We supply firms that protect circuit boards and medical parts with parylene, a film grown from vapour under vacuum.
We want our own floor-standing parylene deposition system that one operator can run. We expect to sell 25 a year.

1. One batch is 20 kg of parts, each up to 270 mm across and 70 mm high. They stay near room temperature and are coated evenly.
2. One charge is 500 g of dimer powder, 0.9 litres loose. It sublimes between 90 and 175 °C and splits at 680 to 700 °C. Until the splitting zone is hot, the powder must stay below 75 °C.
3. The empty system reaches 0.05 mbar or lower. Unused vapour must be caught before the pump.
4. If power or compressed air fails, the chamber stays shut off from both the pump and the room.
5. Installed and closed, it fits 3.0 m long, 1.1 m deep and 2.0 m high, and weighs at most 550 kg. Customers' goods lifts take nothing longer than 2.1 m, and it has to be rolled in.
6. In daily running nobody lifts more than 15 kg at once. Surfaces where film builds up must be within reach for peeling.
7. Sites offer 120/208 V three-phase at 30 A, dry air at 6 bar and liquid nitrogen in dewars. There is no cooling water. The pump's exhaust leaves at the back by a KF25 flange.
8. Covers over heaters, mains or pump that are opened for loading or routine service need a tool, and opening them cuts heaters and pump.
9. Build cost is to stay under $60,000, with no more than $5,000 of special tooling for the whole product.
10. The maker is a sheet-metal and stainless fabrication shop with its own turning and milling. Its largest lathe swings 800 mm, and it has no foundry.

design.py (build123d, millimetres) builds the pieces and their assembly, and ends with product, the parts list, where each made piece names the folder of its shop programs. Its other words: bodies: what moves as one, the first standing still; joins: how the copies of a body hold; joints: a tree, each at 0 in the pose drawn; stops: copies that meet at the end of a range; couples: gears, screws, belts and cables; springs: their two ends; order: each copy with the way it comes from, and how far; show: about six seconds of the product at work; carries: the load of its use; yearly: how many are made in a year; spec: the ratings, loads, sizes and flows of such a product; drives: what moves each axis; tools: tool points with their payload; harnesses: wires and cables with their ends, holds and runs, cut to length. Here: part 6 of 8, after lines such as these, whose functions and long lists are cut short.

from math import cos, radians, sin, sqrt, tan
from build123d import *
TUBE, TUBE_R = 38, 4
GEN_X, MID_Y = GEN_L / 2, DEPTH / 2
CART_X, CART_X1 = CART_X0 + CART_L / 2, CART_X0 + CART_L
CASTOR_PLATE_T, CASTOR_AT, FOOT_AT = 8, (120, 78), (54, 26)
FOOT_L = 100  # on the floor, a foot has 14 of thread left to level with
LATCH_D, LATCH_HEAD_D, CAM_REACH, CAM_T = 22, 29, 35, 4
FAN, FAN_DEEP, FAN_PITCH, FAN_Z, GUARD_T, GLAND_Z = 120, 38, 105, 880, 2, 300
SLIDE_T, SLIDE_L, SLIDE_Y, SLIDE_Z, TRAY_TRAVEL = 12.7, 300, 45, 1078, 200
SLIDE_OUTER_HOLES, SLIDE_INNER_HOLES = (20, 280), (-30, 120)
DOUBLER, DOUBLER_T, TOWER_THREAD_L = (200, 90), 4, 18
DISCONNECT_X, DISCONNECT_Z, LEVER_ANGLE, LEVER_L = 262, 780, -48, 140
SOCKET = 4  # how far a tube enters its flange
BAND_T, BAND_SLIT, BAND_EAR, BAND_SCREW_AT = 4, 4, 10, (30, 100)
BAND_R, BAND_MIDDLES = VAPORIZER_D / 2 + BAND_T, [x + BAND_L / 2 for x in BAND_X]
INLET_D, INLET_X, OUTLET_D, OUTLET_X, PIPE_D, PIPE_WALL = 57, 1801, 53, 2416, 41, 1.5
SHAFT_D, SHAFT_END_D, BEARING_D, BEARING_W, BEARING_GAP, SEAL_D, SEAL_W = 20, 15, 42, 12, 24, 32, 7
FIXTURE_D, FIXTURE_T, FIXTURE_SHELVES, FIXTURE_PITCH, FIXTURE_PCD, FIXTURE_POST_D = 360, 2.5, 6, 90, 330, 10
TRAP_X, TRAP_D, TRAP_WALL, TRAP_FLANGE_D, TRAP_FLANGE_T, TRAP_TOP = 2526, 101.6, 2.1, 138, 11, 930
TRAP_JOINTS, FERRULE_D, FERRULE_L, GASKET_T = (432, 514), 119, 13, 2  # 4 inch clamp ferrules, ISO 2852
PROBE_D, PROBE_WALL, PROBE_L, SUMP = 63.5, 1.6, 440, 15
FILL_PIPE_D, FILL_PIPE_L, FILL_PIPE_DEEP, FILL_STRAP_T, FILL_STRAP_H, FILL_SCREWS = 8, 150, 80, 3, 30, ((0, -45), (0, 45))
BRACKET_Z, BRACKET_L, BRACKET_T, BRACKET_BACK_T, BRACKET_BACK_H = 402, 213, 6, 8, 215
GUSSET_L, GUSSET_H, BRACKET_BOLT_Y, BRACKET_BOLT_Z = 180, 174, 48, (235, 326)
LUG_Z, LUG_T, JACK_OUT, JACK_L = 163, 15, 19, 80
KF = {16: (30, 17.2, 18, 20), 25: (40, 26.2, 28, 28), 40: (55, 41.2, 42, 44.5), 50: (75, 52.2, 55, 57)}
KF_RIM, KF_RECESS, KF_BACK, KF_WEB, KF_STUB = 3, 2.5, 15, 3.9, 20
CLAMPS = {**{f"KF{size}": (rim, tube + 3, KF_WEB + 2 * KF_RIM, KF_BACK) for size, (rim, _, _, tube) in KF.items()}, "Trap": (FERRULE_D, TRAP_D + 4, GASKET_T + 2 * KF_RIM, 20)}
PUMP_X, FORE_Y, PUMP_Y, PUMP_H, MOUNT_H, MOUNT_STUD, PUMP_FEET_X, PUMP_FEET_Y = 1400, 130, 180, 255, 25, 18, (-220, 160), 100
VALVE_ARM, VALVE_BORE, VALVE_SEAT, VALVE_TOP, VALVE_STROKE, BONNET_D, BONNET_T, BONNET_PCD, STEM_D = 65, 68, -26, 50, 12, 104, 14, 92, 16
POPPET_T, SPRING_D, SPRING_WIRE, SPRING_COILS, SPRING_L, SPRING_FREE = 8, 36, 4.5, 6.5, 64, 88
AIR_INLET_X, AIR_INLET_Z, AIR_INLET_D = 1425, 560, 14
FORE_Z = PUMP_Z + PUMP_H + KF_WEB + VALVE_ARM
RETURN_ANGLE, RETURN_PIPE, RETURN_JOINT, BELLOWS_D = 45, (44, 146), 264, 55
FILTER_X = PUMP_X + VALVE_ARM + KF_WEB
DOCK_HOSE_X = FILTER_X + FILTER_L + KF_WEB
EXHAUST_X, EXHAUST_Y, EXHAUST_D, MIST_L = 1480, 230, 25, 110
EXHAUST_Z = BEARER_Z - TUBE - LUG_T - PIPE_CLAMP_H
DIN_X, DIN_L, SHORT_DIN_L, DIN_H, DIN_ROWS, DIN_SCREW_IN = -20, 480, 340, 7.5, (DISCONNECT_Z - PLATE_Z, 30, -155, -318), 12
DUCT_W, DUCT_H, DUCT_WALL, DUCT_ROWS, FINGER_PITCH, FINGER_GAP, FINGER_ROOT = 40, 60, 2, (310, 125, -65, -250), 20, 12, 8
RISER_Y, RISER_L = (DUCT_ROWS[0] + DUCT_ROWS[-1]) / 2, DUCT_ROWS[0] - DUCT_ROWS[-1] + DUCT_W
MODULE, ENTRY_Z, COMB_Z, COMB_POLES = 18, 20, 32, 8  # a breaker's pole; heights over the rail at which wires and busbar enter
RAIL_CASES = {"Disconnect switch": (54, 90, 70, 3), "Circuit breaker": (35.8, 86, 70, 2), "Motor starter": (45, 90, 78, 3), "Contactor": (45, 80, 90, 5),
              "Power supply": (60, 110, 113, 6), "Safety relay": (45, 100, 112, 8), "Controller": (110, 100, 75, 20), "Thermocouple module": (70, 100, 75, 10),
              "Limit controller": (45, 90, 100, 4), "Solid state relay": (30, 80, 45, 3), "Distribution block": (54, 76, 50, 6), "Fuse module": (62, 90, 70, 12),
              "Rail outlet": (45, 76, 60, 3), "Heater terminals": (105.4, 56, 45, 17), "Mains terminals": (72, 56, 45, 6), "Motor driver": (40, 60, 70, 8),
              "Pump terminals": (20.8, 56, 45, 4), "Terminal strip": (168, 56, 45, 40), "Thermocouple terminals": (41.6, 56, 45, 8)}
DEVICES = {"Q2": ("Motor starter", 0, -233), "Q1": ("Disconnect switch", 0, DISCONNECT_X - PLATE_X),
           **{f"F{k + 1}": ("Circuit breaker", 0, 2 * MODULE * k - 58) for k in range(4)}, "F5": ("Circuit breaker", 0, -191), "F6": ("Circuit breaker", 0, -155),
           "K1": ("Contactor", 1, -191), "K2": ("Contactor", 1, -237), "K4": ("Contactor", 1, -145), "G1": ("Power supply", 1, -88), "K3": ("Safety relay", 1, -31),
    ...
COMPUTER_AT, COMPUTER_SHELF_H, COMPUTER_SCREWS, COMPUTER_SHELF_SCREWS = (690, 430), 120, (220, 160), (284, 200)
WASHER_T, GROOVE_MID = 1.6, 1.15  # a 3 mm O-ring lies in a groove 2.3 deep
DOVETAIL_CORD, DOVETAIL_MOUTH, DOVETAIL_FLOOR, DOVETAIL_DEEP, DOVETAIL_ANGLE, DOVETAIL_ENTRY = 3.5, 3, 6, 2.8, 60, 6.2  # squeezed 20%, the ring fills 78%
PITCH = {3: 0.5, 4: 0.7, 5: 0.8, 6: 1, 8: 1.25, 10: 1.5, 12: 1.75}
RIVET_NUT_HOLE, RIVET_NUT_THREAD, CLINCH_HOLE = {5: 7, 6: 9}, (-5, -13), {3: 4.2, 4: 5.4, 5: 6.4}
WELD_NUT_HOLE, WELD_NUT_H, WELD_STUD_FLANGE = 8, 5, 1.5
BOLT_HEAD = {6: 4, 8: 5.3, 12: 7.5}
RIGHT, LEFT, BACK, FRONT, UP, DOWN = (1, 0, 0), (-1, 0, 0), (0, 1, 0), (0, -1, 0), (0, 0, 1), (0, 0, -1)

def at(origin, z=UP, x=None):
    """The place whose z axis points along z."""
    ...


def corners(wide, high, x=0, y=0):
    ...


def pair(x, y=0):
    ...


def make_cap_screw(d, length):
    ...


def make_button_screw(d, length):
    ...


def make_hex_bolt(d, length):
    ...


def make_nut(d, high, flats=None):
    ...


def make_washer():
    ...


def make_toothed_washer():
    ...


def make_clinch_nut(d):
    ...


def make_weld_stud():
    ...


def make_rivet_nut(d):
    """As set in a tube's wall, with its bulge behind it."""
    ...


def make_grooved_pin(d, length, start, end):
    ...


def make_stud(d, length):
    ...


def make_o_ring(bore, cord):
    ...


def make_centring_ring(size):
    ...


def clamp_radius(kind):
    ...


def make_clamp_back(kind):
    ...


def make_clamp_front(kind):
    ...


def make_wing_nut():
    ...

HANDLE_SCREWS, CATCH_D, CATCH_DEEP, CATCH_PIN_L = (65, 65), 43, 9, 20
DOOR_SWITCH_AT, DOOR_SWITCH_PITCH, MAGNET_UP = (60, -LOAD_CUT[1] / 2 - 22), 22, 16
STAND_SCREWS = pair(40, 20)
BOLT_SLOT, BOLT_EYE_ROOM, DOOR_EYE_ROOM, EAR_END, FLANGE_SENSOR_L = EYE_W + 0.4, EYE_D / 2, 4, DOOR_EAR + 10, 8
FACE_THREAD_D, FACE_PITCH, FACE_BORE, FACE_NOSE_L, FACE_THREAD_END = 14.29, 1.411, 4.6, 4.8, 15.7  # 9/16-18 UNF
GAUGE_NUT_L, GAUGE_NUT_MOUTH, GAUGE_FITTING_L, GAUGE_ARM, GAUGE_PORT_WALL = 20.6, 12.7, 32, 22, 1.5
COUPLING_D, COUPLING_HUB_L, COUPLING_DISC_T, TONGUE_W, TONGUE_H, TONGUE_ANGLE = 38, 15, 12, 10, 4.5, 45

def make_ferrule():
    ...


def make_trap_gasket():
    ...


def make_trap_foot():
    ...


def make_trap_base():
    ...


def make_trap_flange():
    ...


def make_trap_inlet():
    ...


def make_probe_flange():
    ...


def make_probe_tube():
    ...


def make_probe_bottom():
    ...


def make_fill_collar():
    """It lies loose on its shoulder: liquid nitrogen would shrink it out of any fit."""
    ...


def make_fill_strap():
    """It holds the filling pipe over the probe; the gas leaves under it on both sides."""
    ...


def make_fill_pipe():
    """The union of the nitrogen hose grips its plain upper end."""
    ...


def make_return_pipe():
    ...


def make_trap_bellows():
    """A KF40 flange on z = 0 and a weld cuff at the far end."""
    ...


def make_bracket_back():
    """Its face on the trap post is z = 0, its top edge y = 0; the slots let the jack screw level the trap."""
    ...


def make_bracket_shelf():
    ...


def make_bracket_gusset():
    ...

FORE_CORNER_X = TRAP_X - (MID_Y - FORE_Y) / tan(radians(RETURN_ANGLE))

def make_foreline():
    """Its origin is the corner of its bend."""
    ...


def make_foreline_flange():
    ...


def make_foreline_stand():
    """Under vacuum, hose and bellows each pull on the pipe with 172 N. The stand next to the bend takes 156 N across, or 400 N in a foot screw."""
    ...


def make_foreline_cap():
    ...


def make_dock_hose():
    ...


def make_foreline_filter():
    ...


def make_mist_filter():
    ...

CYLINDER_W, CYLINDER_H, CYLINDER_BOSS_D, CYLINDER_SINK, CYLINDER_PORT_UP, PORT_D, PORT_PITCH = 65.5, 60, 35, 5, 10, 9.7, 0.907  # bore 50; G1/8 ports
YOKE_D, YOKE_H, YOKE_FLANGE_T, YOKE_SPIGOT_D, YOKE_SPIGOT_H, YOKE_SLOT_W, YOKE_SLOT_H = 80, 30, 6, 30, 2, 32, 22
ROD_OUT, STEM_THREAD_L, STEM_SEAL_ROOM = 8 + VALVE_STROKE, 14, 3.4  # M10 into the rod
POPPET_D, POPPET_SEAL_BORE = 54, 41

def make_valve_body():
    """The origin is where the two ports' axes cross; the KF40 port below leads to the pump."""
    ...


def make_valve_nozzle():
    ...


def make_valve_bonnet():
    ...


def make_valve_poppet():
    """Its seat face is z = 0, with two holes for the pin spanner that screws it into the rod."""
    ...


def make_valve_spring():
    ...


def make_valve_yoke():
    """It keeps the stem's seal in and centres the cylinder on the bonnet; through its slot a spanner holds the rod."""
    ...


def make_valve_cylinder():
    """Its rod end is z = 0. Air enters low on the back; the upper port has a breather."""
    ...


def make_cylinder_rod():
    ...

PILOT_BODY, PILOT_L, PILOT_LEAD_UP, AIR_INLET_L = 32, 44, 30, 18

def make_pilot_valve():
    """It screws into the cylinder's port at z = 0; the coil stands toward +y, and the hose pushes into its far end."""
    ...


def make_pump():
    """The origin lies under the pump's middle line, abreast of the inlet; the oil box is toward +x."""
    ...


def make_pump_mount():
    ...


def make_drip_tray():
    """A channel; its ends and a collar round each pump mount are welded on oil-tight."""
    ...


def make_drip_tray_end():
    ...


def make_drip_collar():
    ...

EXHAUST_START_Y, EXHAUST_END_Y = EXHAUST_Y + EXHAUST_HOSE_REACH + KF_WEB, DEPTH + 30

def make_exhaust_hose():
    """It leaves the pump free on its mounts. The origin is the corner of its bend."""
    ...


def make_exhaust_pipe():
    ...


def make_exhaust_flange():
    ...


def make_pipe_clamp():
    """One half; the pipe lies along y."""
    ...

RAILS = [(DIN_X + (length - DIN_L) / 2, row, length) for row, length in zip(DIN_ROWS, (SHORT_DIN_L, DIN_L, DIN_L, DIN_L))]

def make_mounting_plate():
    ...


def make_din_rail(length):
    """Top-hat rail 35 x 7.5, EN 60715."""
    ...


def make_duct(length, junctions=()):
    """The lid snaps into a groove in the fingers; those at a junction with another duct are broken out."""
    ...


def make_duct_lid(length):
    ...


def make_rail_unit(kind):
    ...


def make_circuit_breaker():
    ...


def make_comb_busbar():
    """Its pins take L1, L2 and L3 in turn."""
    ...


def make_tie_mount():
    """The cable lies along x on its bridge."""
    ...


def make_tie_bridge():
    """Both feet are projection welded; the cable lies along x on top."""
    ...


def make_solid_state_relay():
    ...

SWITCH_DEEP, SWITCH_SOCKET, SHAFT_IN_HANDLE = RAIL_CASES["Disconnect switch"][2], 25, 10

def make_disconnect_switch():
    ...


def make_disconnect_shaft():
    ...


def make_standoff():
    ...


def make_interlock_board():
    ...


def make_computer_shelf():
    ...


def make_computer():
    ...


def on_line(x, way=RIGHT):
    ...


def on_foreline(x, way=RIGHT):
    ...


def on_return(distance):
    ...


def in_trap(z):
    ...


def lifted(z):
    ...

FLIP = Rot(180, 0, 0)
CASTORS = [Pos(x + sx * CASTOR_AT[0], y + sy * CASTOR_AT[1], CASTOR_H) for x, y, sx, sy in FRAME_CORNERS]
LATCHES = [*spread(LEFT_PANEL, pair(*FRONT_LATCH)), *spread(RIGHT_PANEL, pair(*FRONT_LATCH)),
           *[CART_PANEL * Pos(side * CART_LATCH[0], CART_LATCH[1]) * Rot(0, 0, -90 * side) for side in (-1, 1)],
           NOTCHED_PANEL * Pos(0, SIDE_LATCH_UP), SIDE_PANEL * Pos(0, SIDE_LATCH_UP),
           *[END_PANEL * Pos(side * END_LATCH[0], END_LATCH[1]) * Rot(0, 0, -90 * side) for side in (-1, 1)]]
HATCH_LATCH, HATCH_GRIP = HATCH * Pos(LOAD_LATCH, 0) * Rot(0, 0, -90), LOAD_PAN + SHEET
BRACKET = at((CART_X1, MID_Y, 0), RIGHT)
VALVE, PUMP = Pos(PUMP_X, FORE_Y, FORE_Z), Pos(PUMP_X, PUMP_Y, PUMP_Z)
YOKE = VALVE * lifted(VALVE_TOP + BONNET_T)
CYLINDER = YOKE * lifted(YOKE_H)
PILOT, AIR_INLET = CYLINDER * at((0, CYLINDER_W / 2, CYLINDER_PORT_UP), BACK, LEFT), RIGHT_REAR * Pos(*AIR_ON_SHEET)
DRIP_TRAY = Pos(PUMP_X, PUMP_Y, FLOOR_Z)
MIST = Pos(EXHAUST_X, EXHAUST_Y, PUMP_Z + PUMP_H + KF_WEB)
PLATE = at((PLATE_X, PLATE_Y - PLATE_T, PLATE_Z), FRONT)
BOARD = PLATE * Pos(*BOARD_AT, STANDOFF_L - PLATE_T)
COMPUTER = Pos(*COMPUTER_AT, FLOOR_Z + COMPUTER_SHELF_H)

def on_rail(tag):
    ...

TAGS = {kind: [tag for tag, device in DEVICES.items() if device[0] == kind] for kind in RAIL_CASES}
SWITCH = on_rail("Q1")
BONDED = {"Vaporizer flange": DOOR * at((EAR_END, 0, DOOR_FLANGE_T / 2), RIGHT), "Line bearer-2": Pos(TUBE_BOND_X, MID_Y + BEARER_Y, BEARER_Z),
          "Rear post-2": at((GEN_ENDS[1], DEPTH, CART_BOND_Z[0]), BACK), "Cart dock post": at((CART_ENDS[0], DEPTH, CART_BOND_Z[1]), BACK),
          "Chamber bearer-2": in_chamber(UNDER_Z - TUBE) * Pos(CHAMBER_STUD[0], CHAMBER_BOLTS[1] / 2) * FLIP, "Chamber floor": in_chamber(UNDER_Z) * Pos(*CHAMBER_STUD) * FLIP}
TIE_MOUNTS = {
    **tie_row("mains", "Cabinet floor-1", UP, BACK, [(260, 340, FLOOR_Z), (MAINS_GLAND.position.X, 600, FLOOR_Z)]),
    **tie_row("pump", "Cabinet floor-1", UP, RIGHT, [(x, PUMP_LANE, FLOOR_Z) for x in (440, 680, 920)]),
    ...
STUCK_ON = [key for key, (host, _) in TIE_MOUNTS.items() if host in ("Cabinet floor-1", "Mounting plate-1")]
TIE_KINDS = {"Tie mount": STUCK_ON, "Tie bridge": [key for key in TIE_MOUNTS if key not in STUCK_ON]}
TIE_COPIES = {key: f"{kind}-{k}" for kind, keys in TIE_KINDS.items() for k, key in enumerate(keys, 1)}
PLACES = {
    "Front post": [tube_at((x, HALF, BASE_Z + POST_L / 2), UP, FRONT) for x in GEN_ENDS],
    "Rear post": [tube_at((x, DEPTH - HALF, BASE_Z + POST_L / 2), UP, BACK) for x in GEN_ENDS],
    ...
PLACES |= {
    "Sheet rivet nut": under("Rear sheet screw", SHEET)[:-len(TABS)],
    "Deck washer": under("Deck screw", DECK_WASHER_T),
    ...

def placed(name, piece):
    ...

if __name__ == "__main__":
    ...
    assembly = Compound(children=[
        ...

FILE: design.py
        *placed("Ferrule", make_ferrule()),  # Ferrule
        *placed("Trap gasket", make_trap_gasket()),  # Trap gasket
        in_trap(TRAP_JOINTS[0] - GASKET_T / 2) * make_trap_foot(),  # Trap foot-1
        in_trap(BRACKET_Z) * make_trap_base(),  # Trap base-1
        *placed("Trap base screw", make_button_screw(6, 12)),  # Trap base screw
        in_trap(TRAP_TOP) * make_trap_flange(),  # Trap flange-1
        on_line(OUTLET_X + KF_WEB / 2, LEFT) * make_trap_inlet(),  # Trap inlet-1
        *placed("Guide pin", make_grooved_pin(5, 28, 0, TRAP_FLANGE_T)),  # Guide pin
        in_trap(TRAP_TOP - GROOVE_MID) * make_o_ring(102, 3),  # Probe seal-1
        in_trap(TRAP_TOP) * make_probe_flange(),  # Probe flange-1
        in_trap(TRAP_TOP + SOCKET - PROBE_L) * make_probe_tube(),  # Probe tube-1
        in_trap(TRAP_TOP + SOCKET - PROBE_L) * make_probe_bottom(),  # Probe bottom-1
        in_trap(TRAP_TOP + TRAP_FLANGE_T) * make_fill_collar(),  # Fill collar-1
        in_trap(TRAP_TOP + TRAP_FLANGE_T) * make_fill_strap(),  # Fill strap-1
        in_trap(TRAP_TOP + TRAP_FLANGE_T - FILL_PIPE_DEEP) * make_fill_pipe(),  # Fill pipe-1
        *placed("Fill strap screw", make_button_screw(5, 8)),  # Fill strap screw
        on_return(RETURN_PIPE[0]) * make_return_pipe(),  # Return pipe-1
        on_return(RETURN_JOINT - KF_WEB / 2) * FLIP * make_trap_bellows(),  # Trap bellows-1
        BRACKET * Pos(0, BRACKET_Z - BRACKET_T) * make_bracket_back(),  # Bracket back-1
        Pos(CART_X1, MID_Y, BRACKET_Z) * make_bracket_shelf(),  # Bracket shelf-1
        at((CART_X1 + BRACKET_BACK_T, MID_Y, BRACKET_Z - BRACKET_T), FRONT) * make_bracket_gusset(),  # Bracket gusset-1
        *placed("Bracket washer", make_washer()),  # Bracket washer
        *placed("Bracket bolt", make_hex_bolt(8, 20)),  # Bracket bolt
        Pos(CART_X1 + JACK_OUT, MID_Y, BRACKET_Z - BRACKET_T - GUSSET_H - BOLT_HEAD[12]) * make_hex_bolt(12, JACK_L),  # Jack screw-1
        Pos(CART_X1 + JACK_OUT, MID_Y, LUG_Z) * FLIP * make_nut(12, 6),  # Jack nut-1

        Pos(FORE_CORNER_X, FORE_Y, FORE_Z) * make_foreline(),  # Foreline-1
        *placed("Foreline flange", make_foreline_flange()),  # Foreline flange
        *placed("Foreline stand", make_foreline_stand()),  # Foreline stand
        *placed("Foreline cap", make_foreline_cap()),  # Foreline cap
        *placed("Foreline stand screw", make_cap_screw(6, 16)),  # Foreline stand screw
        on_foreline(DOCK_HOSE_X) * make_dock_hose(),  # Dock hose-1
        on_foreline(FILTER_X) * make_foreline_filter(),  # Foreline filter-1
        VALVE * make_valve_body(),  # Valve body-1
        on_foreline(PUMP_X + VALVE_ARM) * make_valve_nozzle(),  # Valve nozzle-1
        VALVE * lifted(VALVE_SEAT) * make_valve_poppet(),  # Valve poppet-1
        VALVE * lifted(VALVE_SEAT + DOVETAIL_DEEP / 2) * make_o_ring(POPPET_SEAL_BORE, DOVETAIL_CORD),  # Poppet seal-1
        VALVE * lifted(VALVE_SEAT + POPPET_T) * make_valve_spring(),  # Valve spring-1
        VALVE * lifted(VALVE_TOP) * make_valve_bonnet(),  # Valve bonnet-1
        VALVE * lifted(VALVE_TOP - GROOVE_MID) * make_o_ring(74, 3),  # Bonnet seal-1
        YOKE * lifted(-YOKE_SPIGOT_H - STEM_SEAL_ROOM / 2) * make_o_ring(15.5, 2.5),  # Stem seal-1
        YOKE * make_valve_yoke(),  # Valve yoke-1
        CYLINDER * make_valve_cylinder(),  # Valve cylinder-1
        CYLINDER * make_cylinder_rod(),  # Cylinder rod-1
        *placed("Cylinder screw", make_cap_screw(6, 70)),  # Cylinder screw
        PILOT * make_pilot_valve(),  # Pilot valve-1
        *placed("Bonnet screw", make_cap_screw(5, 30)),  # Bonnet screw
        DRIP_TRAY * make_drip_tray(),  # Drip tray-1
        *placed("Drip tray end", make_drip_tray_end()),  # Drip tray end
        *placed("Drip collar", make_drip_collar()),  # Drip collar
        *placed("Pump mount", make_pump_mount()),  # Pump mount
        PUMP * make_pump(),  # Pump-1
        *placed("Pump screw", make_cap_screw(6, 16)),  # Pump screw
        MIST * make_mist_filter(),  # Mist filter-1
        Pos(EXHAUST_X, EXHAUST_Y, EXHAUST_Z) * make_exhaust_hose(),  # Exhaust hose-1
        at((EXHAUST_X, EXHAUST_START_Y + KF_STUB - SOCKET, EXHAUST_Z), BACK) * make_exhaust_pipe(),  # Exhaust pipe-1
        *placed("Exhaust flange", make_exhaust_flange()),  # Exhaust flange
        *placed("Pipe clamp", make_pipe_clamp()),  # Pipe clamp
        *placed("Pipe clamp screw", make_cap_screw(6, 45)),  # Pipe clamp screw
        *placed("KF50 ring", make_centring_ring(50)),  # KF50 ring
        *placed("KF50 seal", make_o_ring(KF[50][2], 5)),  # KF50 seal
        *placed("KF50 clamp back", make_clamp_back("KF50")),  # KF50 clamp back
        *placed("KF50 clamp front", make_clamp_front("KF50")),  # KF50 clamp front
        *placed("KF40 ring", make_centring_ring(40)),  # KF40 ring
        *placed("KF40 seal", make_o_ring(KF[40][2], 5)),  # KF40 seal
        *placed("KF40 clamp back", make_clamp_back("KF40")),  # KF40 clamp back
        *placed("KF40 clamp front", make_clamp_front("KF40")),  # KF40 clamp front
        *placed("KF25 ring", make_centring_ring(25)),  # KF25 ring
        *placed("KF25 seal", make_o_ring(KF[25][2], 5)),  # KF25 seal
        *placed("KF25 clamp back", make_clamp_back("KF25")),  # KF25 clamp back
        *placed("KF25 clamp front", make_clamp_front("KF25")),  # KF25 clamp front
        *placed("KF16 ring", make_centring_ring(16)),  # KF16 ring
        *placed("KF16 seal", make_o_ring(KF[16][2], 5)),  # KF16 seal
        *placed("KF16 clamp back", make_clamp_back("KF16")),  # KF16 clamp back
        *placed("KF16 clamp front", make_clamp_front("KF16")),  # KF16 clamp front
        *placed("Trap clamp back", make_clamp_back("Trap")),  # Trap clamp back
        *placed("Trap clamp front", make_clamp_front("Trap")),  # Trap clamp front
        *placed("Wing nut", make_wing_nut()),  # Wing nut

        PLATE * make_mounting_plate(),  # Mounting plate-1
        *placed("Plate screw", make_button_screw(6, 16)),  # Plate screw
        *placed("Bearer rivet nut", make_rivet_nut(6)),  # Bearer rivet nut
        *placed("Earth stud", make_stud(6, 16)),  # Earth stud
        *placed("Bond stud", make_weld_stud()),  # Bond stud
        *placed("Earth washer", make_toothed_washer()),  # Earth washer
        *placed("Earth nut", make_nut(6, 5.2)),  # Earth nut
        PLATE * Pos(*RAILS[0][:2]) * make_din_rail(SHORT_DIN_L),  # Short rail-1
        *placed("DIN rail", make_din_rail(DIN_L)),  # DIN rail
        *placed("Wire duct", make_duct(DIN_L)),  # Wire duct
        *placed("Riser duct", make_duct(RISER_L, [row - RISER_Y for row in DUCT_ROWS])),  # Riser duct
        *placed("Duct lid", make_duct_lid(DIN_L)),  # Duct lid
        *placed("Riser lid", make_duct_lid(RISER_L)),  # Riser lid
        *placed("Rail screw", make_button_screw(4, 6)),  # Rail screw
        SWITCH * make_disconnect_switch(),  # Disconnect switch-1
        SWITCH * lifted(SWITCH_DEEP - SWITCH_SOCKET) * Rot(0, 0, LEVER_ANGLE) * make_disconnect_shaft(),  # Disconnect shaft-1
        *placed("Circuit breaker", make_circuit_breaker()),  # Circuit breaker
        on_rail("F2") * Pos(MODULE, RAIL_CASES["Circuit breaker"][1] / 2, COMB_Z) * make_comb_busbar(),  # Comb busbar-1
        *placed("Solid state relay", make_solid_state_relay()),  # Solid state relay
        *placed("Motor starter", make_rail_unit("Motor starter")),  # Motor starter
        *placed("Contactor", make_rail_unit("Contactor")),  # Contactor
        *placed("Power supply", make_rail_unit("Power supply")),  # Power supply
        *placed("Safety relay", make_rail_unit("Safety relay")),  # Safety relay
        *placed("Controller", make_rail_unit("Controller")),  # Controller
        *placed("Thermocouple module", make_rail_unit("Thermocouple module")),  # Thermocouple module
        *placed("Limit controller", make_rail_unit("Limit controller")),  # Limit controller
        *placed("Distribution block", make_rail_unit("Distribution block")),  # Distribution block
        *placed("Fuse module", make_rail_unit("Fuse module")),  # Fuse module
        *placed("Rail outlet", make_rail_unit("Rail outlet")),  # Rail outlet
        *placed("Heater terminals", make_rail_unit("Heater terminals")),  # Heater terminals
        *placed("Mains terminals", make_rail_unit("Mains terminals")),  # Mains terminals
        *placed("Motor driver", make_rail_unit("Motor driver")),  # Motor driver
        *placed("Terminal strip", make_rail_unit("Terminal strip")),  # Terminal strip
        *placed("Pump terminals", make_rail_unit("Pump terminals")),  # Pump terminals
        *placed("Thermocouple terminals", make_rail_unit("Thermocouple terminals")),  # Thermocouple terminals
        BOARD * make_interlock_board(),  # Interlock board-1
        *placed("Board standoff", make_standoff()),  # Board standoff
        *placed("Board screw", make_button_screw(3, 6)),  # Board screw
        COMPUTER * lifted(-COMPUTER_SHELF_H) * make_computer_shelf(),  # Computer shelf-1
        *placed("Shelf screw", make_button_screw(4, 6)),  # Shelf screw
        *placed("Shelf nut", make_clinch_nut(4)),  # Shelf nut
        *placed("Computer nut", make_clinch_nut(5)),  # Computer nut
        COMPUTER * make_computer(),  # Computer-1
        *placed("Computer screw", make_button_screw(5, 8)),  # Computer screw
        *placed("Tie mount", make_tie_mount()),  # Tie mount
        *placed("Tie bridge", make_tie_bridge()),  # Tie bridge
    ])


# Parts list

WHITE, STEEL, POLISHED, ZINC, BLACK, GREY = "#e3e0d9 paint", "stainless steel", "chrome", "zinc steel", "black plastic", "grey plastic"
STAINLESS, IVORY = "stainless steel 304", "#dcdcd6 plastic"


def made(material, finish, names):
    return {name: {"folder": name.lower().replace(" ", "_"), "material": material, "finish": finish} for name in names.split(", ")}


def standard(material, finish, sizes):
    return {name: {"bought": size, "material": material, "finish": finish} for size, names in sizes.items() for name in names.split(", ")}


def bought(unit, *parts, **words):
    """A unit's parts, each as name, finish and grams."""
    return {name: {"bought": unit, "finish": finish, "grams": grams, **words} for name, finish, grams in parts}


def threads(d, z0, z1, centres=((0, 0),), male=False, pitch=None):
    return [{"male": male, "d": d, "pitch": pitch or PITCH[d], "from": [x, y, z0], "to": [x, y, z1]} for x, y in centres]


PIECES = {
    **made("mild steel S235", WHITE, "Front post, Rear post, Slope tube, Ridge tube, Front sill, Rear sill, Cross tube, Dock sill, Pump bearer, Front header, Rear header, "
           "Front mullion, Rear mullion, End rail, Line bearer, Plate post, Castor plate, Panel pin, Dock boss, Clamp pad, Cart front post, Cart rear post, Cart top rail, "
           "Cart front sill, Cart rear sill, Cart left sill, Cart right sill, Deck bearer, Deck rail, Chamber bearer, Foreline bearer, Trap post, Jack lug, Corner tab, "
           "Bracket back, Bracket shelf, Bracket gusset, Crush sleeve, Tower doubler, Cart dock post, Dock sleeve, Switch tab, Drip collar, Panel stop, Deck ledge"),
    **made("steel DC01", WHITE, "Cabinet floor, Left front panel, Right front panel, Cart front panel, Notched side panel, Side panel, Right end panel, Left end panel, "
           "Cart left panel, Left rear sheet, Right rear sheet, Cart rear sheet, Deck, Load door, Hood, Hood fascia, Monitor well, Printer well, Monitor shelf, Keyboard tray, "
           "Drip tray, Drip tray end, Front joint guard, Back joint guard"),
    **made("galvanised steel DX51D", ZINC, "Mounting plate, Computer shelf"),
    **made("aluminium 5052-H32", WHITE, "Blanking plate"),
    **made("aluminium 5052-H32", "#f2b705 paint", "Warning plate"),
    **made("aluminium 5052-H32", "#14306e paint", "Control plate"),
    **made(STAINLESS, STEEL, "Vaporizer flange, Vaporizer tube, Reducer, Hinge lug, Vaporizer door, Door shield, Vaporizer saddle, Tube saddle, Guide cap, Anchor cap, "
           "Lower case, Upper case, Case end, Tail guard, Furnace post, Feedthrough housing, Drive shaft, Trap tube, Trap spool, Ferrule, Trap foot, Trap base, "
           "Foreline, Foreline flange, Foreline stand, Foreline cap, Valve body, Valve nozzle, Valve poppet, Valve spring, Exhaust pipe, Exhaust flange, View retainer, "
           "Fill strap, Fill pipe"),
    **made("stainless steel 310", STEEL, "Pyrolysis tube, Furnace outlet, Heat screen, Screen rod"),
    **made(STAINLESS, POLISHED, "Chamber shell, Chamber floor, Chamber rim, Inlet nozzle, Outlet pipe, Outlet flange, Vent nozzle, Gauge port, Front view nozzle, Lid view nozzle, "
           "Lid guide, Lid ring, Lid dome, Handle, Baffle post, Baffle, Baffle cap, Fixture shelf, Fixture post, Trap flange, Trap inlet, Probe flange, Probe tube, Probe bottom, Return pipe"),
    **made("aluminium 6061-T6", "aluminium", "Bearing spacer, Bearing cap, Motor spacer, Turntable hub, Turntable, Valve bonnet, Valve yoke"),
    **made("ceramic fibre board", "#f1eee6 plastic", "Furnace lining, Upper lining, Furnace plug, Blind plug"),
    **made("PTFE", "white plastic", "Pane cushion, Fill collar"),
    **made("rubber EPDM", "black rubber", "Slot seal"),
    **made("FR4", "green plastic", "Interlock board"),

    **standard(STAINLESS, STEEL, {
        "ISO7380 M3x6": "Blanking screw, Dock socket screw, Board screw", "ISO7380 M4x6": "Slide screw, Tray screw, Shield screw, Rail screw, Shelf screw",
        "ISO7380 M4x8": "Door switch screw, Door heater screw", "ISO7380 M4x10": "Disconnect screw, Fan screw, Guard screw, Stand screw",
        "ISO7380 M5x8": "Cam screw, Computer screw, Joint guard screw, Fill strap screw", "ISO7380 M5x10": "Baffle screw", "ISO7380 M5x16": "Lid guide screw, Rear sheet screw, Deck screw", "ISO7380 M6x16": "Plate screw",
        "ISO7380 M6x12": "Trap base screw", "ISO4762 M4x16": "Bearing cap screw, Band screw", "ISO4762 M5x10": "Hood screw", "ISO4762 M5x16": "Turntable screw",
        "ISO4762 M5x20": "View screw", "ISO4762 M5x30": "Bonnet screw", "ISO4762 M6x16": "Bearer screw, Furnace screw, Foreline stand screw, Pump screw",
        "ISO4762 M6x20": "Housing screw", "ISO4762 M6x25": "Saddle cap screw", "ISO4762 M6x45": "Pipe clamp screw", "ISO4762 M6x70": "Cylinder screw", "ISO4762 M6x120": "Motor screw",
        "ISO4017 M6x10": "Castor bolt", "ISO4017 M8x20": "Bracket bolt", "ISO4017 M8x50": "Chamber bolt", "ISO4017 M8x55": "Dock bolt", "ISO4017 M12x80": "Jack screw",
        "ISO4026 M6x8": "Coupling screw", "TAPPING 4.8x70": "Lining screw, Tail guard screw", "ISO4032 M4": "Control nut", "ISO4032 M6": "Earth nut",
        "ISO4035 M12": "Foot lock nut, Tower nut, Jack nut", "ISO7089 M8": "Chamber washer, Bracket washer",
        "grooved pin ISO 8745, 5 x 28": "Guide pin", "grooved pin ISO 8745, 6 x 16": "Drive pin", "grooved pin ISO 8742, 6 x 36": "Cross pin", "grooved pin ISO 8745, 6 x 45": "Door pin",
        "grooved pin ISO 8745, 8 x 45": "Swing pin", "CLINCH M3": "End panel nut", "CLINCH M4": "Shelf nut",
        "CLINCH M5": "Hood nut, Computer nut, Deck nut, Joint guard nut", "STUD M4x10": "Control stud", "STUD M6x16": "Earth stud", "STANDOFF M3x20": "Board standoff"}),
    **standard(STAINLESS, STEEL, {f"centring ring KF{size}": f"KF{size} ring" for size in KF}),
    **standard("aluminium 5052-H32", "aluminium", {"RIVET 3x2.5": "Plate rivet"}),
    **standard("rubber FKM", "black rubber", {
        "ORING 450x5.3": "Lid seal", "ORING 106x3.5": "Door seal", "ORING 92x3": "View seal", "ORING 74x3": "Bonnet seal", "ORING 48x3": "Housing seal",
        "ORING 41x3.5": "Poppet seal", "ORING 15.5x2.5": "Stem seal", **{f"ORING {bore}x5": f"KF{size} seal" for size, (_, _, bore, _) in KF.items()}}),
    **{name: {"bought": f"thin-head rivet nut M{d}", "material": "mild steel S235", "finish": ZINC, "set": True, "threads": threads(d, *RIVET_NUT_THREAD)}
       for name, d in (("Sheet rivet nut", 5), ("Bearer rivet nut", 6))},
    **standard("silicone", "#b5482f plastic", {"ORING 102x3": "Probe seal"}),  # it stays elastic to -55 C on the frosted flange
    **standard("PTFE", "white plastic", {"flat ring 86 x 92 x 0.5": "Pane seat"}),
    **standard("stainless steel 316", STEEL, {"face seal 1/4 male body with weld end 12.7": "Gauge fitting", "face seal 1/4 gasket, annealed, 11.9 x 5.6 x 0.7": "Gauge seal"}),
    **standard(STAINLESS, STEEL, {"weld nut DIN 929 M6": "Thermocouple nut", "flanged earthing weld stud M6 x 16": "Furnace earth stud, Bond stud",
                                  "thick washer DIN 6340, 8.4 x 23 x 4": "Dock washer", "thick washer DIN 7349, 5.3 x 15 x 2": "Deck washer"}),
    **standard("steel DC01", WHITE, {"weld-on cable tie bridge 28 x 10": "Tie bridge"}),
    "Door magnet": {"bought": "MAGNET 10x8"},
    "Panel magnet": {"bought": "MAGNET 10x12"},
    **bought("toothed lock washer DIN 6797 A 6.4", ("Earth washer", STEEL, 0.3)),
    **bought("wing nut DIN 315 M5", ("Wing nut", STEEL, 5)),

    **bought("swivel castor 63, plate 80 x 80, 150 kg", ("Castor mount", ZINC, 110), ("Castor fork", ZINC, 170), ("Castor wheel", BLACK, 100)),
    **bought("levelling foot M12 x 80, pad 40", ("Levelling foot", ZINC, 130)),
    **bought("snap-in recessed pull 92 x 35", ("Pull", BLACK, 16), material="ABS"),
    **bought("quarter-turn latch, grip 38", ("Latch housing", BLACK, 45), ("Latch spindle", BLACK, 30)),
    **bought("quarter-turn latch, grip 13.5", ("Door latch housing", BLACK, 22), ("Door latch spindle", BLACK, 14)),
    **bought("latch cam 35, square 8", ("Latch cam", ZINC, 22)),
    **bought("panel nut M22 x 1.5", ("Latch nut", ZINC, 9)),
    **bought("weld-on barrel hinge 10 x 60", ("Hinge pin half", WHITE, 28), ("Hinge socket half", WHITE, 17), material="mild steel S235"),
    **bought("magnetic safety switch 24 V, two contacts", ("Door switch", "#c0281e plastic", 30)),
    **bought("door handle for a disconnect switch, 90 degrees, lockable", ("Disconnect base", "dark grey plastic", 160), ("Disconnect handle", BLACK, 170)),
    **bought("panel feed-through socket M23, 16 poles, 150 V 8 A", ("Dock socket", "nickel", 95)),
    **bought("fan 120 x 38 with external rotor motor, 24 V 7 W, 150 m3/h", ("Fan frame", BLACK, 170), ("Fan rotor", BLACK, 90)),
    **bought("wire finger guard 120", ("Fan guard", ZINC, 35)),
    **bought("cable gland M32 x 1.5, 11 to 21", ("Mains gland", GREY, 35)),
    **bought("gland lock nut M32 x 1.5", ("Gland nut", GREY, 6)),
    **bought("snap-in hole plug 8", ("Hood plug", BLACK, 0.5), material="PA6"),
    **bought("open grommet 40 x 32", ("Grommet", "black rubber", 5), material="rubber EPDM"),
    **bought("brass cable gland M12 x 1.5, 3 to 6.5, with silicone insert", ("Door gland", "nickel", 12)),
    **bought("brass gland lock nut M12 x 1.5", ("Door gland nut", "nickel", 2)),
    **bought("ball slide 300, travel 200, with hold-in detent", ("Slide channel", ZINC, 230), ("Slide runner", ZINC, 150)),
    **bought("compact USB keyboard with hub, 5 V 0.5 W", ("Keyboard", IVORY, 450)),
    **bought("self-adhesive mouse mat 118 x 200", ("Mouse mat", "black rubber", 40)),
    **bought("USB mouse 5 V 0.3 W", ("Mouse", BLACK, 90)),
    **bought("17 inch monitor 120 V 30 W", ("Monitor stand", IVORY, 1100), ("Monitor", "#c4c6c8 plastic", 2600), ("Screen", "#17181a plastic", 500)),
    **bought("inkjet printer 120 V 30 W", ("Printer", "#24262b plastic", 4700), ("Printer fascia", "#b9bcc4 plastic", 90), ("Printer lid", BLACK, 130), ("Printer tray", BLACK, 350)),
    **bought("push button 22, 24 V 3 A, one make contact", ("Button body", BLACK, 30), ("Start button", "#0c7a55 plastic", 3), ("Reset button", BLACK, 3)),
    **bought("pilot lamp 22, LED 24 V 0.5 W", ("Pilot lamp", "white plastic", 25)),
    **bought("emergency stop 22, 24 V 3 A, latching, two break contacts", ("Stop body", "yellow plastic", 45), ("Stop mushroom", "#c0281e plastic", 15)),
    **bought("mounting nut for 22 mm controls", ("Button nut", BLACK, 2)),
    **bought("signal tower 42 on a pole, three LED tiers, 24 V 3 W", ("Tower pole", "#cfd0cc plastic", 220), ("Green lens", "#0c8a5c plastic", 30),
             ("Amber lens", "#e8930c plastic", 30), ("Red lens", "#d0281e plastic", 30), ("Tower cap", "#cfd0cc plastic", 8)),

    **bought("mica disc heater 90, 208 V 100 W, with thermostat 175 C and thermal cut-out", ("Door heater", STEEL, 80)),
    **bought("hinged two-piece band heater 101.6 x 130, 208 V 400 W, with type K thermocouple and thermal cut-out", ("Band heater", STEEL, 360), ("Band flap", STEEL, 310)),
    **bought("glass-insulated heating tape with earthed braid, for 450 C, 208 V 60 W, with thermostat 185 C and thermal cut-out", ("Neck heater", "#d8d4c8 plastic", 60),
             material="glass cloth", flexible=True),
    **bought("wrap-around silicone heating band 25 x 180, foil-faced, 208 V 50 W, with thermostat 175 C and thermal cut-out", ("Outlet heater", "aluminium", 10), material="silicone", flexible=True),
    **bought("moulded calcium silicate lagging shell 110 x 26 x 54.5", ("Jacket shell", "#b8b8b4 plastic", 70)),
    **bought("moulded calcium silicate lagging shell 60 x 51 x 35", ("Outlet shell", "#b8b8b4 plastic", 70)),
    **bought("stainless steel banding 50 x 0.5", ("Wear band", STEEL, 100), material=STAINLESS, flexible=True),
    **bought("stainless steel banding 8 x 0.3", ("Jacket strap", STEEL, 10), material=STAINLESS, flexible=True),
    **bought("FeCrAl heating coil 208 V 2000 W with beaded tails", ("Furnace element", "blackened steel", 480)),
    **bought("alumina rod 6 x 900", ("Coil rod", "white plastic", 95)),
    **bought("steatite screw clamp connector 450 V 25 A", ("Tail connector", "white plastic", 12)),
    **bought("sheathed thermocouple type K, 3 x 85, M6", ("Thermocouple", STEEL, 20)),
    **bought("screw-in thermocouple type K, M5 x 8", ("Flange thermocouple", STEEL, 6)),
    **bought("eye bolt DIN 444 LB M8 x 45", ("Swing bolt", STEEL, 22)),
    **bought("star knob 36, M8 through", ("Star knob", BLACK, 20), material="bakelite"),
    **bought("aluminium foil boat 96 x 320", ("Boat", "aluminium", 45)),
    **bought("sight glass 102 x 10, DIN 7080", ("View pane", "clear", 182), material="borosilicate glass 3.3"),
    **bought("heated Pirani gauge 24 V 15 W, self-regulating at 135 C, with Pt1000 sensor, face seal 1/4 female", ("Gauge", STEEL, 130), ("Gauge nut", STEEL, 28)),
    **bought("solenoid vent valve KF16, 24 V 5 W, normally closed", ("Vent valve", STEEL, 330), ("Vent plunger", STEEL, 30)),
    **bought("rotary shaft seal 20 x 32 x 7", ("Lip seal", "black rubber", 5), material="rubber FKM"),
    **bought("BEARING 6004", ("Bearing inner", "steel", 24), ("Bearing outer", "steel", 45)),
    **bought("brushless motor 24 V 30 W with gearhead 200:1, 8 N m", ("Gearmotor", "dark grey paint", 1450), ("Gearmotor shaft", "steel", 65)),
    **bought("Oldham coupling 38 x 42, bores 15, 20 N m, for offsets to 1", ("Coupling hub", "aluminium", 42), ("Coupling disc", BLACK, 14)),
    **bought("clamp gasket 4 inch, ISO 2852", ("Trap gasket", "black rubber", 20), material="rubber FKM"),
    **bought("formed bellows DN40 with KF40 flange and weld cuff", ("Trap bellows", STEEL, 190), material=STAINLESS),
    **bought("corrugated vacuum hose KF40 x 250", ("Dock hose", STEEL, 350), material=STAINLESS),
    **bought("corrugated vacuum hose KF25 x 300", ("Exhaust hose", STEEL, 210), material=STAINLESS),
    **bought("foreline trap KF40 with filter cartridge", ("Foreline filter", STEEL, 1300)),
    **bought("oil mist filter KF25", ("Mist filter", "aluminium", 550)),
    **bought("compact air cylinder, bore 50, stroke 15, rod 16 with M10 thread and centring boss", ("Valve cylinder", "aluminium", 530), ("Cylinder rod", STEEL, 70)),
    **bought("solenoid pilot valve 3/2, 24 V 2 W, normally closed, banjo G1/8, for 6 mm hose", ("Pilot valve", BLACK, 110)),
    **bought("push-in bulkhead fitting M14 x 1 for 6 mm hose", ("Air inlet", "nickel", 28)),
    **bought("bulkhead nut M14 x 1", ("Air inlet nut", "nickel", 3)),

    **bought("two-stage rotary vane vacuum pump 30 m3/h, three-phase 208 V 750 W", ("Pump", "#55606b paint", 40000)),
    **bought("rubber mount 30 x 25, M6 stud and thread", ("Pump mount", "black rubber", 40)),
    **bought("pipe clamp DIN 3015-1, 25", ("Pipe clamp", "green plastic", 14), material="PP"),

    **bought("top-hat rail 35 x 7.5 x 340", ("Short rail", ZINC, 115)),
    **bought("top-hat rail 35 x 7.5 x 480", ("DIN rail", ZINC, 160)),
    **bought("slotted wiring duct 40 x 60 x 480", ("Wire duct", GREY, 170)),
    **bought("slotted wiring duct 40 x 60 x 600", ("Riser duct", GREY, 210)),
    **bought("wiring duct lid 40 x 480", ("Duct lid", GREY, 55), material="PVC"),
    **bought("wiring duct lid 40 x 600", ("Riser lid", GREY, 68), material="PVC"),
    **bought("three-pole disconnect switch 600 V 40 A with shaft", ("Disconnect switch", GREY, 300), ("Disconnect shaft", ZINC, 95)),
    **bought("two-pole circuit breaker 240 V, 6 to 16 A, with screw clamp terminals", ("Circuit breaker", "white plastic", 230)),
    **bought("insulated three-phase comb busbar 10 mm2, 8 pins, 415 V 63 A", ("Comb busbar", GREY, 50)),
    **bought("three-pole distribution terminal block 600 V 80 A", ("Distribution block", GREY, 180)),
    **bought("electronic fuse and distribution module 24 V, channels of 1, 3, 4 and 4 A", ("Fuse module", GREY, 160)),
    **bought("motor protection switch 208 V 2.5 to 4 A", ("Motor starter", GREY, 290)),
    **bought("rail power supply 208 V to 24 V 240 W", ("Power supply", "aluminium", 900)),
    **bought("two-channel safety relay 24 V, four safety contacts", ("Safety relay", "yellow plastic", 190)),
    **bought("programmable controller 24 V 12 W, 14 inputs, 16 outputs", ("Controller", "dark grey plastic", 480)),
    **bought("thermocouple, Pt1000 and analogue input module 24 V, 8 channels", ("Thermocouple module", "dark grey plastic", 220)),
    **bought("over-temperature cut-out 24 V, type K, two contacts, set to 750 C", ("Limit controller", GREY, 200)),
    **bought("three-pole contactor 208 V 25 A, coil 24 V", ("Contactor", GREY, 380)),
    **bought("solid state relay 240 V 20 A on a rail heat sink", ("Solid state relay", "black anodised aluminium", 380)),
    **bought("rail terminals 17 x 4 mm2, 600 V 32 A", ("Heater terminals", GREY, 165)),
    **bought("rail terminals 6 x 10 mm2, 600 V 57 A", ("Mains terminals", GREY, 130)),
    **bought("rail terminals 40 x 1.5 mm2, 300 V 17 A", ("Terminal strip", GREY, 200)),
    **bought("rail terminals 4 x 2.5 mm2, 600 V 24 A", ("Pump terminals", GREY, 30)),
    **bought("rail terminals for type K wire, four pairs", ("Thermocouple terminals", GREY, 60)),
    **bought("rail socket outlet IEC 60320, 120 V 10 A", ("Rail outlet", GREY, 90)),
    **bought("brushless motor speed controller 24 V 30 W", ("Motor driver", "dark grey plastic", 150)),
    **bought("fanless industrial computer 120 V 60 W", ("Computer", "black anodised aluminium", 3200)),
    **bought("self-adhesive cable tie mount 28 x 28", ("Tie mount", "white plastic", 2), material="PA6"),
}
for kind, (rim, *_) in CLAMPS.items():
    PIECES |= bought(f"hinged clamp {kind.replace('Trap', '4 inch, ISO 2852')}", (f"{kind} clamp back", STEEL, rim), (f"{kind} clamp front", STEEL, rim))
    PIECES[f"{kind} clamp back"]["threads"] = [{"male": True, "d": 5, "pitch": PITCH[5], "from": [clamp_radius(kind) + 7, -34, 0], "to": [clamp_radius(kind) + 7, -14, 0]}]
THREADS = {
    "Castor plate": threads(12, -CASTOR_PLATE_T / 2, CASTOR_PLATE_T / 2, [FOOT_AT]),
    "Levelling foot": threads(12, FOOT_L, 23, male=True),
    "Latch housing": threads(LATCH_D, 0.1 - TUBE, 0, male=True, pitch=1.5),
    "Door latch housing": threads(LATCH_D, 0.1 - HATCH_GRIP, 0, male=True, pitch=1.5),
    "Latch spindle": threads(5, -TUBE - CAM_T, 6 - TUBE),
    "Door latch spindle": threads(5, -HATCH_GRIP - CAM_T, 6 - HATCH_GRIP),
    **dict.fromkeys(("Latch nut", "Button nut"), threads(22, 0, 5, pitch=1.5)),
    **dict.fromkeys(("Button body", "Pilot lamp", "Stop body"), threads(22, -14, 0, male=True, pitch=1.5)),
    "Door switch": threads(4, 0, -8, pair(DOOR_SWITCH_PITCH / 2)),
    "Disconnect base": threads(4, 0, 10, corners(*HANDLE_SCREWS)),
    "Fan frame": threads(4, 0, -FAN_DEEP, corners(FAN_PITCH, FAN_PITCH)),
    "Mains gland": threads(32, -11, 0, male=True, pitch=1.5),
    "Gland nut": threads(32, 0, 6, pitch=1.5),
    "Slide channel": threads(4, 0, 5, [(x, 0) for x in SLIDE_OUTER_HOLES]),
    "Slide runner": threads(4, SLIDE_T, 6, [(x, 0) for x in SLIDE_INNER_HOLES]),
    "Monitor stand": threads(4, 0, 10, STAND_SCREWS),
    "Tower pole": threads(12, -TOWER_THREAD_L, 0, male=True),
    "Band heater": [{"male": False, "d": 4, "pitch": PITCH[4], "from": [-BAND_SLIT / 2, BAND_R + BAND_EAR / 2, z], "to": [-(BAND_SLIT + BAND_EAR) / 2, BAND_R + BAND_EAR / 2, z]}
                    for z in BAND_SCREW_AT],
    "Swing bolt": threads(8, -45, -12, male=True),
    "Star knob": threads(8, 0, 24),
    "Thermocouple": threads(6, -4.9, 0, male=True),
    "Flange thermocouple": threads(5, -FLANGE_SENSOR_L, 0, male=True),
    "Gauge fitting": threads(FACE_THREAD_D, -FACE_NOSE_L, -FACE_THREAD_END, male=True, pitch=FACE_PITCH),
    "Gauge nut": threads(FACE_THREAD_D, 0, GAUGE_NUT_MOUTH, pitch=FACE_PITCH),
    "Thermocouple nut": threads(6, WELD_NUT_H, -0.9),
    **dict.fromkeys(("Furnace earth stud", "Bond stud"), threads(6, 16, WELD_STUD_FLANGE, male=True)),
    "Door gland": threads(12, -6, 0, male=True, pitch=1.5),
    "Door gland nut": threads(12, 0, 2.8, pitch=1.5),
    "Coupling hub": [{"male": False, "d": 6, "pitch": PITCH[6], "from": [0, -COUPLING_D / 2, -COUPLING_HUB_L / 2], "to": [0, -SHAFT_END_D / 2, -COUPLING_HUB_L / 2]}],
    "Cylinder rod": threads(10, -ROD_OUT, STEM_THREAD_L + 3 - ROD_OUT),
    "Valve cylinder": [{"male": False, "d": PORT_D, "pitch": PORT_PITCH, "from": [0, CYLINDER_W / 2, CYLINDER_PORT_UP], "to": [0, CYLINDER_W / 2 - 9, CYLINDER_PORT_UP]}],
    "Pilot valve": threads(PORT_D, -7, 0, male=True, pitch=PORT_PITCH),
    "Air inlet": threads(AIR_INLET_D, -AIR_INLET_L, 0, male=True, pitch=1),
    "Air inlet nut": threads(AIR_INLET_D, 0, 4, pitch=1),
    "Pump mount": [*threads(6, -MOUNT_STUD, 0, male=True), *threads(6, MOUNT_H, MOUNT_H - 10)],
    "Wing nut": threads(5, 0, 6.5),
}
for name, listed in THREADS.items():
    PIECES[name]["threads"] = listed


# Bodies, joins and joints

def copies(names):
    """'Deck, Pull-2, Latch cam-3..5': all copies of a piece, one of them, or a run of them."""
    found = []
    for name in names.split(", "):
        piece, _, numbers = name.partition("-")
        run = [int(k) for k in numbers.split("..")] if numbers else [1, len(PLACES.get(piece, [piece]))]
        found += [f"{piece}-{k}" for k in range(run[0], run[-1] + 1)]
    return found


def place_of(copy):
    piece, _, number = copy.partition("-")
    return PLACES[piece][int(number) - 1]


def xyz(point, digits=3):
    return [round(v, digits) + 0 for v in Vector(point)]


def way_of(place, local=UP):
    return xyz((place * Pos(local)).position - place.position, 6)


def joint(name, kind, place, axis=UP, span=None, on="frame", **words):
    """It moves the body of its name; the axis is given in the place's own frame."""
    return {"name": name, "type": kind, "on": on, "moves": name, "at": xyz(place.position), "axis": way_of(place, axis), **({"range": list(span)} if span else {}), **words}


CASTOR_NUMBERS, LATCH_NUMBERS = range(1, len(CASTORS) + 1), range(1, len(LATCHES) + 1)
TIER_BODIES = ["fixture", *[f"tier {k}" for k in range(2, FIXTURE_SHELVES + 1)]]
BODIES = {"frame": [], **{body: copies(names) for body, names in {
    "turntable": "Drive shaft, Bearing inner, Cross pin, Coupling hub, Coupling disc, Coupling screw, Gearmotor shaft, Turntable hub, Turntable, Turntable screw, Drive pin",
    **{tier: f"Fixture shelf-{k}, Fixture post-{4 * k - 3}..{4 * k}, Handle-{2 * k + 1}..{2 * k + 2}" for k, tier in enumerate(TIER_BODIES, 1)},
    "lid": "Lid ring, Lid dome, Lid view nozzle, Handle-1..2, View seal-2, Pane seat-2, View pane-2, Pane cushion-2, View retainer-2, View screw-5..8",
    "probe": "Probe flange, Probe tube, Probe bottom, Fill collar, Fill strap, Fill pipe, Fill strap screw",
    "foreline valve": "Valve poppet, Poppet seal, Cylinder rod",
    "vent valve": "Vent plunger",
    "load door": "Load door, Hinge socket half, Door latch housing, Latch nut-11, Door magnet, Earth stud-16, Earth washer-16, Earth nut-16",
    "door latch": "Door latch spindle, Latch cam-11, Cam screw-11",
    "vaporizer door": "Vaporizer door, Door heater, Door heater screw, Door shield, Shield screw, Door gland, Door gland nut",
    "swing bolt": "Swing bolt",
    "star knob": "Star knob",
    "boat": "Boat",
    "tray": "Keyboard tray, Slide runner, Tray screw, Keyboard, Mouse mat, Mouse",
    "disconnect": "Disconnect handle",
    "switch shaft": "Disconnect shaft",
    "start": "Start button",
    "reset": "Reset button",
    "stop": "Stop mushroom",
    **{f"fan {k}": f"Fan rotor-{k}" for k in (1, 2)},
    **{f"latch {k}": f"Latch spindle-{k}, Latch cam-{k}, Cam screw-{k}" for k in LATCH_NUMBERS},
    **{f"swivel {k}": f"Castor fork-{k}" for k in CASTOR_NUMBERS},
    **{f"wheel {k}": f"Castor wheel-{k}" for k in CASTOR_NUMBERS},
    **{f"foot {k}": f"Levelling foot-{k}, Foot lock nut-{k}" for k in CASTOR_NUMBERS},
}.items()}}

FLOOR_FASTENERS = ", ".join([*[f"Earth stud-{k}" for k in (3, 4, 7, 9, 11, 13, 15)], "Shelf nut"])
# The screws of cams, coupling, motor, pump and fans and the valve's stem are set with thread locker.
# For each kind of join: the copies on the left are each joined to all on the right
JOINED = {
    "weld": {
        "Front sill": "Front post, Cross tube-2, Pump bearer, Front mullion, Cabinet floor, Castor plate-1..2, Panel pin-1..4",
        "Rear sill": "Rear post, Cross tube-2, Pump bearer, Rear mullion, Cabinet floor, Castor plate-3..4",
        "Cross tube-1": "Front post-1, Rear post-1, Castor plate-1, Castor plate-3",
        "Dock sill": "Front post-2, Rear post-2, Castor plate-2, Castor plate-4, Dock boss-1..2, Panel pin-5..6",
        "Front header": "Front post, Front mullion, Cross tube-3..4",
        "Rear header": "Rear post, Rear mullion, Cross tube-3..4",
        **{f"End rail-{k}": f"Front post-{k}, Rear post-{k}, Line bearer" for k in (1, 2)},
        **{f"Plate post-{k}": f"Cabinet floor, Cross tube-{k + 2}" for k in (1, 2)},
        **{f"Slope tube-{k}": f"Front post-{k}, Ridge tube-{k}" for k in (1, 2)},
        **{f"Slope tube-{k + 2}": f"Rear post-{k}, Ridge tube-{k}" for k in (1, 2)},
        "Clamp pad": "Line bearer-2",
        "Crush sleeve-1, Crush sleeve-3": "Chamber bearer-1",
        "Crush sleeve-2, Crush sleeve-4": "Chamber bearer-2",
        "Dock sleeve-1..2": "Cart left sill",
        "Dock boss-3": "Rear post-2",
        "Switch tab": "Front mullion",
        **{TIE_COPIES[key]: TIE_MOUNTS[key][0] for key in TIE_KINDS["Tie bridge"]},
        "Left end panel": "Front post-1, Rear post-1, Cross tube-1, Ridge tube-1, Hinge pin half",
        "Load door": "Hinge socket half",
        "Hood": "Hood fascia, Monitor well, Printer well, Tower doubler",
        "Monitor shelf": "Monitor well",
        "Cart front sill": "Cart front post, Castor plate-5..6, Panel pin-7..8",
        "Cart rear sill": "Cart dock post, Cart rear post, Castor plate-7..8",
        "Cart left sill": "Cart front post-1, Cart dock post, Castor plate-5, Castor plate-7",
        "Cart right sill": "Cart front post-2, Cart rear post, Castor plate-6, Castor plate-8, Panel pin-9..12",
        "Cart top rail-1": "Cart front post",
        "Cart top rail-2, Deck rail": "Cart dock post, Cart rear post",
        "Deck bearer-1, End rail-3": "Cart front post-1, Cart dock post",
        "Deck bearer-2, End rail-4": "Cart front post-2, Cart rear post",
        "Cart dock post": "Corner tab-3..4, Dock sleeve-3",
        "Cart rear post": "Corner tab-1..2",
        **{f"Panel stop-{k}": f"Cart front post-{k}, Cart top rail-1" for k in (1, 2)},
        "Deck ledge-1..2": "Deck bearer-1",
        "Deck ledge-3..4": "Deck bearer-2",
        "End rail-3..4": "Chamber bearer, Foreline bearer",
        "Trap post": "Cart right sill, Deck bearer-2, Jack lug",
        "Cart left panel": "Cart front post-1, Cart dock post, Cart left sill, Deck bearer-1",
        "Bracket back": "Bracket shelf, Bracket gusset",
        "Bracket gusset": "Bracket shelf",
        "Vaporizer flange": "Vaporizer tube, Hinge lug",
        "Reducer": "Vaporizer tube, Pyrolysis tube",
        "Furnace outlet, Heat screen-1": "Pyrolysis tube",
        "Screen rod": "Heat screen",
        "Lower case": "Case end-1..2, Thermocouple nut, Furnace earth stud",
        "Upper case": "Case end-3..4",
        **dict(zip(copies("Bond stud"), BONDED)),
        "Chamber shell": "Chamber floor, Chamber rim, Inlet nozzle, Outlet pipe, Gauge port, Front view nozzle, Baffle post",
        "Gauge fitting": "Gauge port",
        "Vent nozzle": "Chamber floor",
        "Outlet flange": "Outlet pipe",
        "Lid dome": "Lid ring, Lid view nozzle, Handle-1..2",
        **{BODIES[tier][0]: ", ".join(BODIES[tier][1:]) for tier in TIER_BODIES},
        "Baffle": "Baffle cap",
        "Drip tray": "Drip tray end, Drip collar",
        "Trap tube": "Ferrule-3, Trap flange, Trap inlet",
        "Trap spool": "Ferrule-1..2, Return pipe",
        "Trap bellows": "Return pipe",
        "Trap foot": "Trap base",
        "Probe tube": "Probe flange, Probe bottom",
        "Fill strap": "Fill pipe",
        "Foreline": "Foreline flange",
        "Valve body": "Valve nozzle",
        "Exhaust pipe": "Exhaust flange",
    },
    "crimp": {  # rivet nuts are upset behind the wall
        "Rear sill": ", ".join(f"Sheet rivet nut-{k}" for k in (1, 3, 5, 9, 11, 13)),
        "Rear header": ", ".join(f"Sheet rivet nut-{k}" for k in (2, 4, 6, 10, 12, 14)),
        "Rear mullion": "Sheet rivet nut-8, Sheet rivet nut-16",
        "Rear post-1": "Sheet rivet nut-7",
        "Rear post-2": "Sheet rivet nut-15",
        **{f"Plate post-{k}": f"Bearer rivet nut-{k}, Bearer rivet nut-{k + 2}" for k in (1, 2)},
        "Pump bearer-1": "Bearer rivet nut-5..6",
        "Pump bearer-2": "Bearer rivet nut-7..8",
    },
    "press": {  # nuts, studs and standoffs in sheet are clinched
        "Right end panel": "End panel nut, Earth stud-12",
        "Mounting plate": "Earth stud-1..2, Board standoff",
        "Cabinet floor": FLOOR_FASTENERS,
        "Monitor well": "Earth stud-5",
        "Left rear sheet": "Earth stud-6",
        "Left front panel": "Earth stud-8",
        "Right front panel": "Earth stud-10",
        "Right rear sheet": "Earth stud-14",
        "Load door": "Earth stud-16",
        "Left end panel": "Earth stud-17",
        "Hood fascia": "Hood nut-1, Hood nut-3, Hood nut-5",
        "Hood": "Hood nut-2, Hood nut-4, Hood nut-6",
        "Computer shelf": "Computer nut",
        "Deck": "Deck nut, Joint guard nut",
        "Control plate": "Control stud",
        "Door pin": "Hinge lug",
        "Swing pin": "Vaporizer flange",
        "Feedthrough housing": "Lip seal",
        "Drive shaft": "Bearing inner, Cross pin",
        "Turntable": "Drive pin",
        "Trap flange": "Guide pin",
    },
    "snap": {
        "Left front panel": "Pull-1..2",
        "Right front panel": "Pull-3..4",
        "Cart front panel": "Pull-5",
        "Notched side panel": "Pull-6",
        "Side panel": "Pull-7",
        "Hood": "Hood plug",
        **{f"{kind}-{TAGS[kind].index(tag) + 1}": f"DIN rail-{row}" if row else "Short rail" for tag, (kind, row, _) in DEVICES.items()},
        **dict(zip(copies("Duct lid, Riser lid"), copies("Wire duct, Riser duct"))),
    },
    "clamp": {
        "Comb busbar": "Circuit breaker-1..4",  # by terminal screws inside the units, as are the coils' tails
        "KF25 clamp back-2..3": "Exhaust hose",
        "Furnace element-1": "Tail connector-1..2",
        "Furnace element-2": "Tail connector-3..4",
    },
    "tie": {"Outlet heater": "Furnace outlet", "Neck heater": "Pyrolysis tube", "Wear band": "Jacket shell", "Jacket strap": "Outlet shell"},
    "glue": {
        "Slot seal": "Deck",
        "Door magnet": "Load door",
        "Panel magnet-1": "Left front panel",
        "Panel magnet-2": "Right front panel",
        "Mouse mat": "Keyboard tray",
        "Blind plug-1": "Coil rod-1..4",  # alumina cement, not an organic glue
        "Blind plug-2": "Coil rod-5..8",
        **{TIE_COPIES[key]: TIE_MOUNTS[key][0] for key in STUCK_ON},
    },
    "rests": {"Printer": "Printer well", "Keyboard": "Keyboard tray", "Mouse": "Mouse mat", "Turntable hub": "Drive shaft",
              "Lid seal": "Chamber rim", "Probe seal": "Trap flange", "Fill collar": "Probe flange"},
}
JOINS = [[a, b, kind] for kind, table in JOINED.items() for first, second in table.items() for a in copies(first) for b in copies(second)]

LOAD_DOOR_OPEN, DOOR_OPEN, BOLT_SWING, KNOB_TURNS, KNOB_OFF, LATCH_TURN = 182.5, 102.5, 202, 4 * 360, 20 * 360, 90
BOAT_OUT, LID_LIFT, FIXTURE_LIFT, PROBE_LIFT, VENT_STROKE, BUTTON_STROKE, STOP_STROKE = 560, 650, 570, 460, 2, 3, 5
UNBOLTED = {"door latch": LATCH_TURN, "load door": 120, "star knob": KNOB_TURNS}
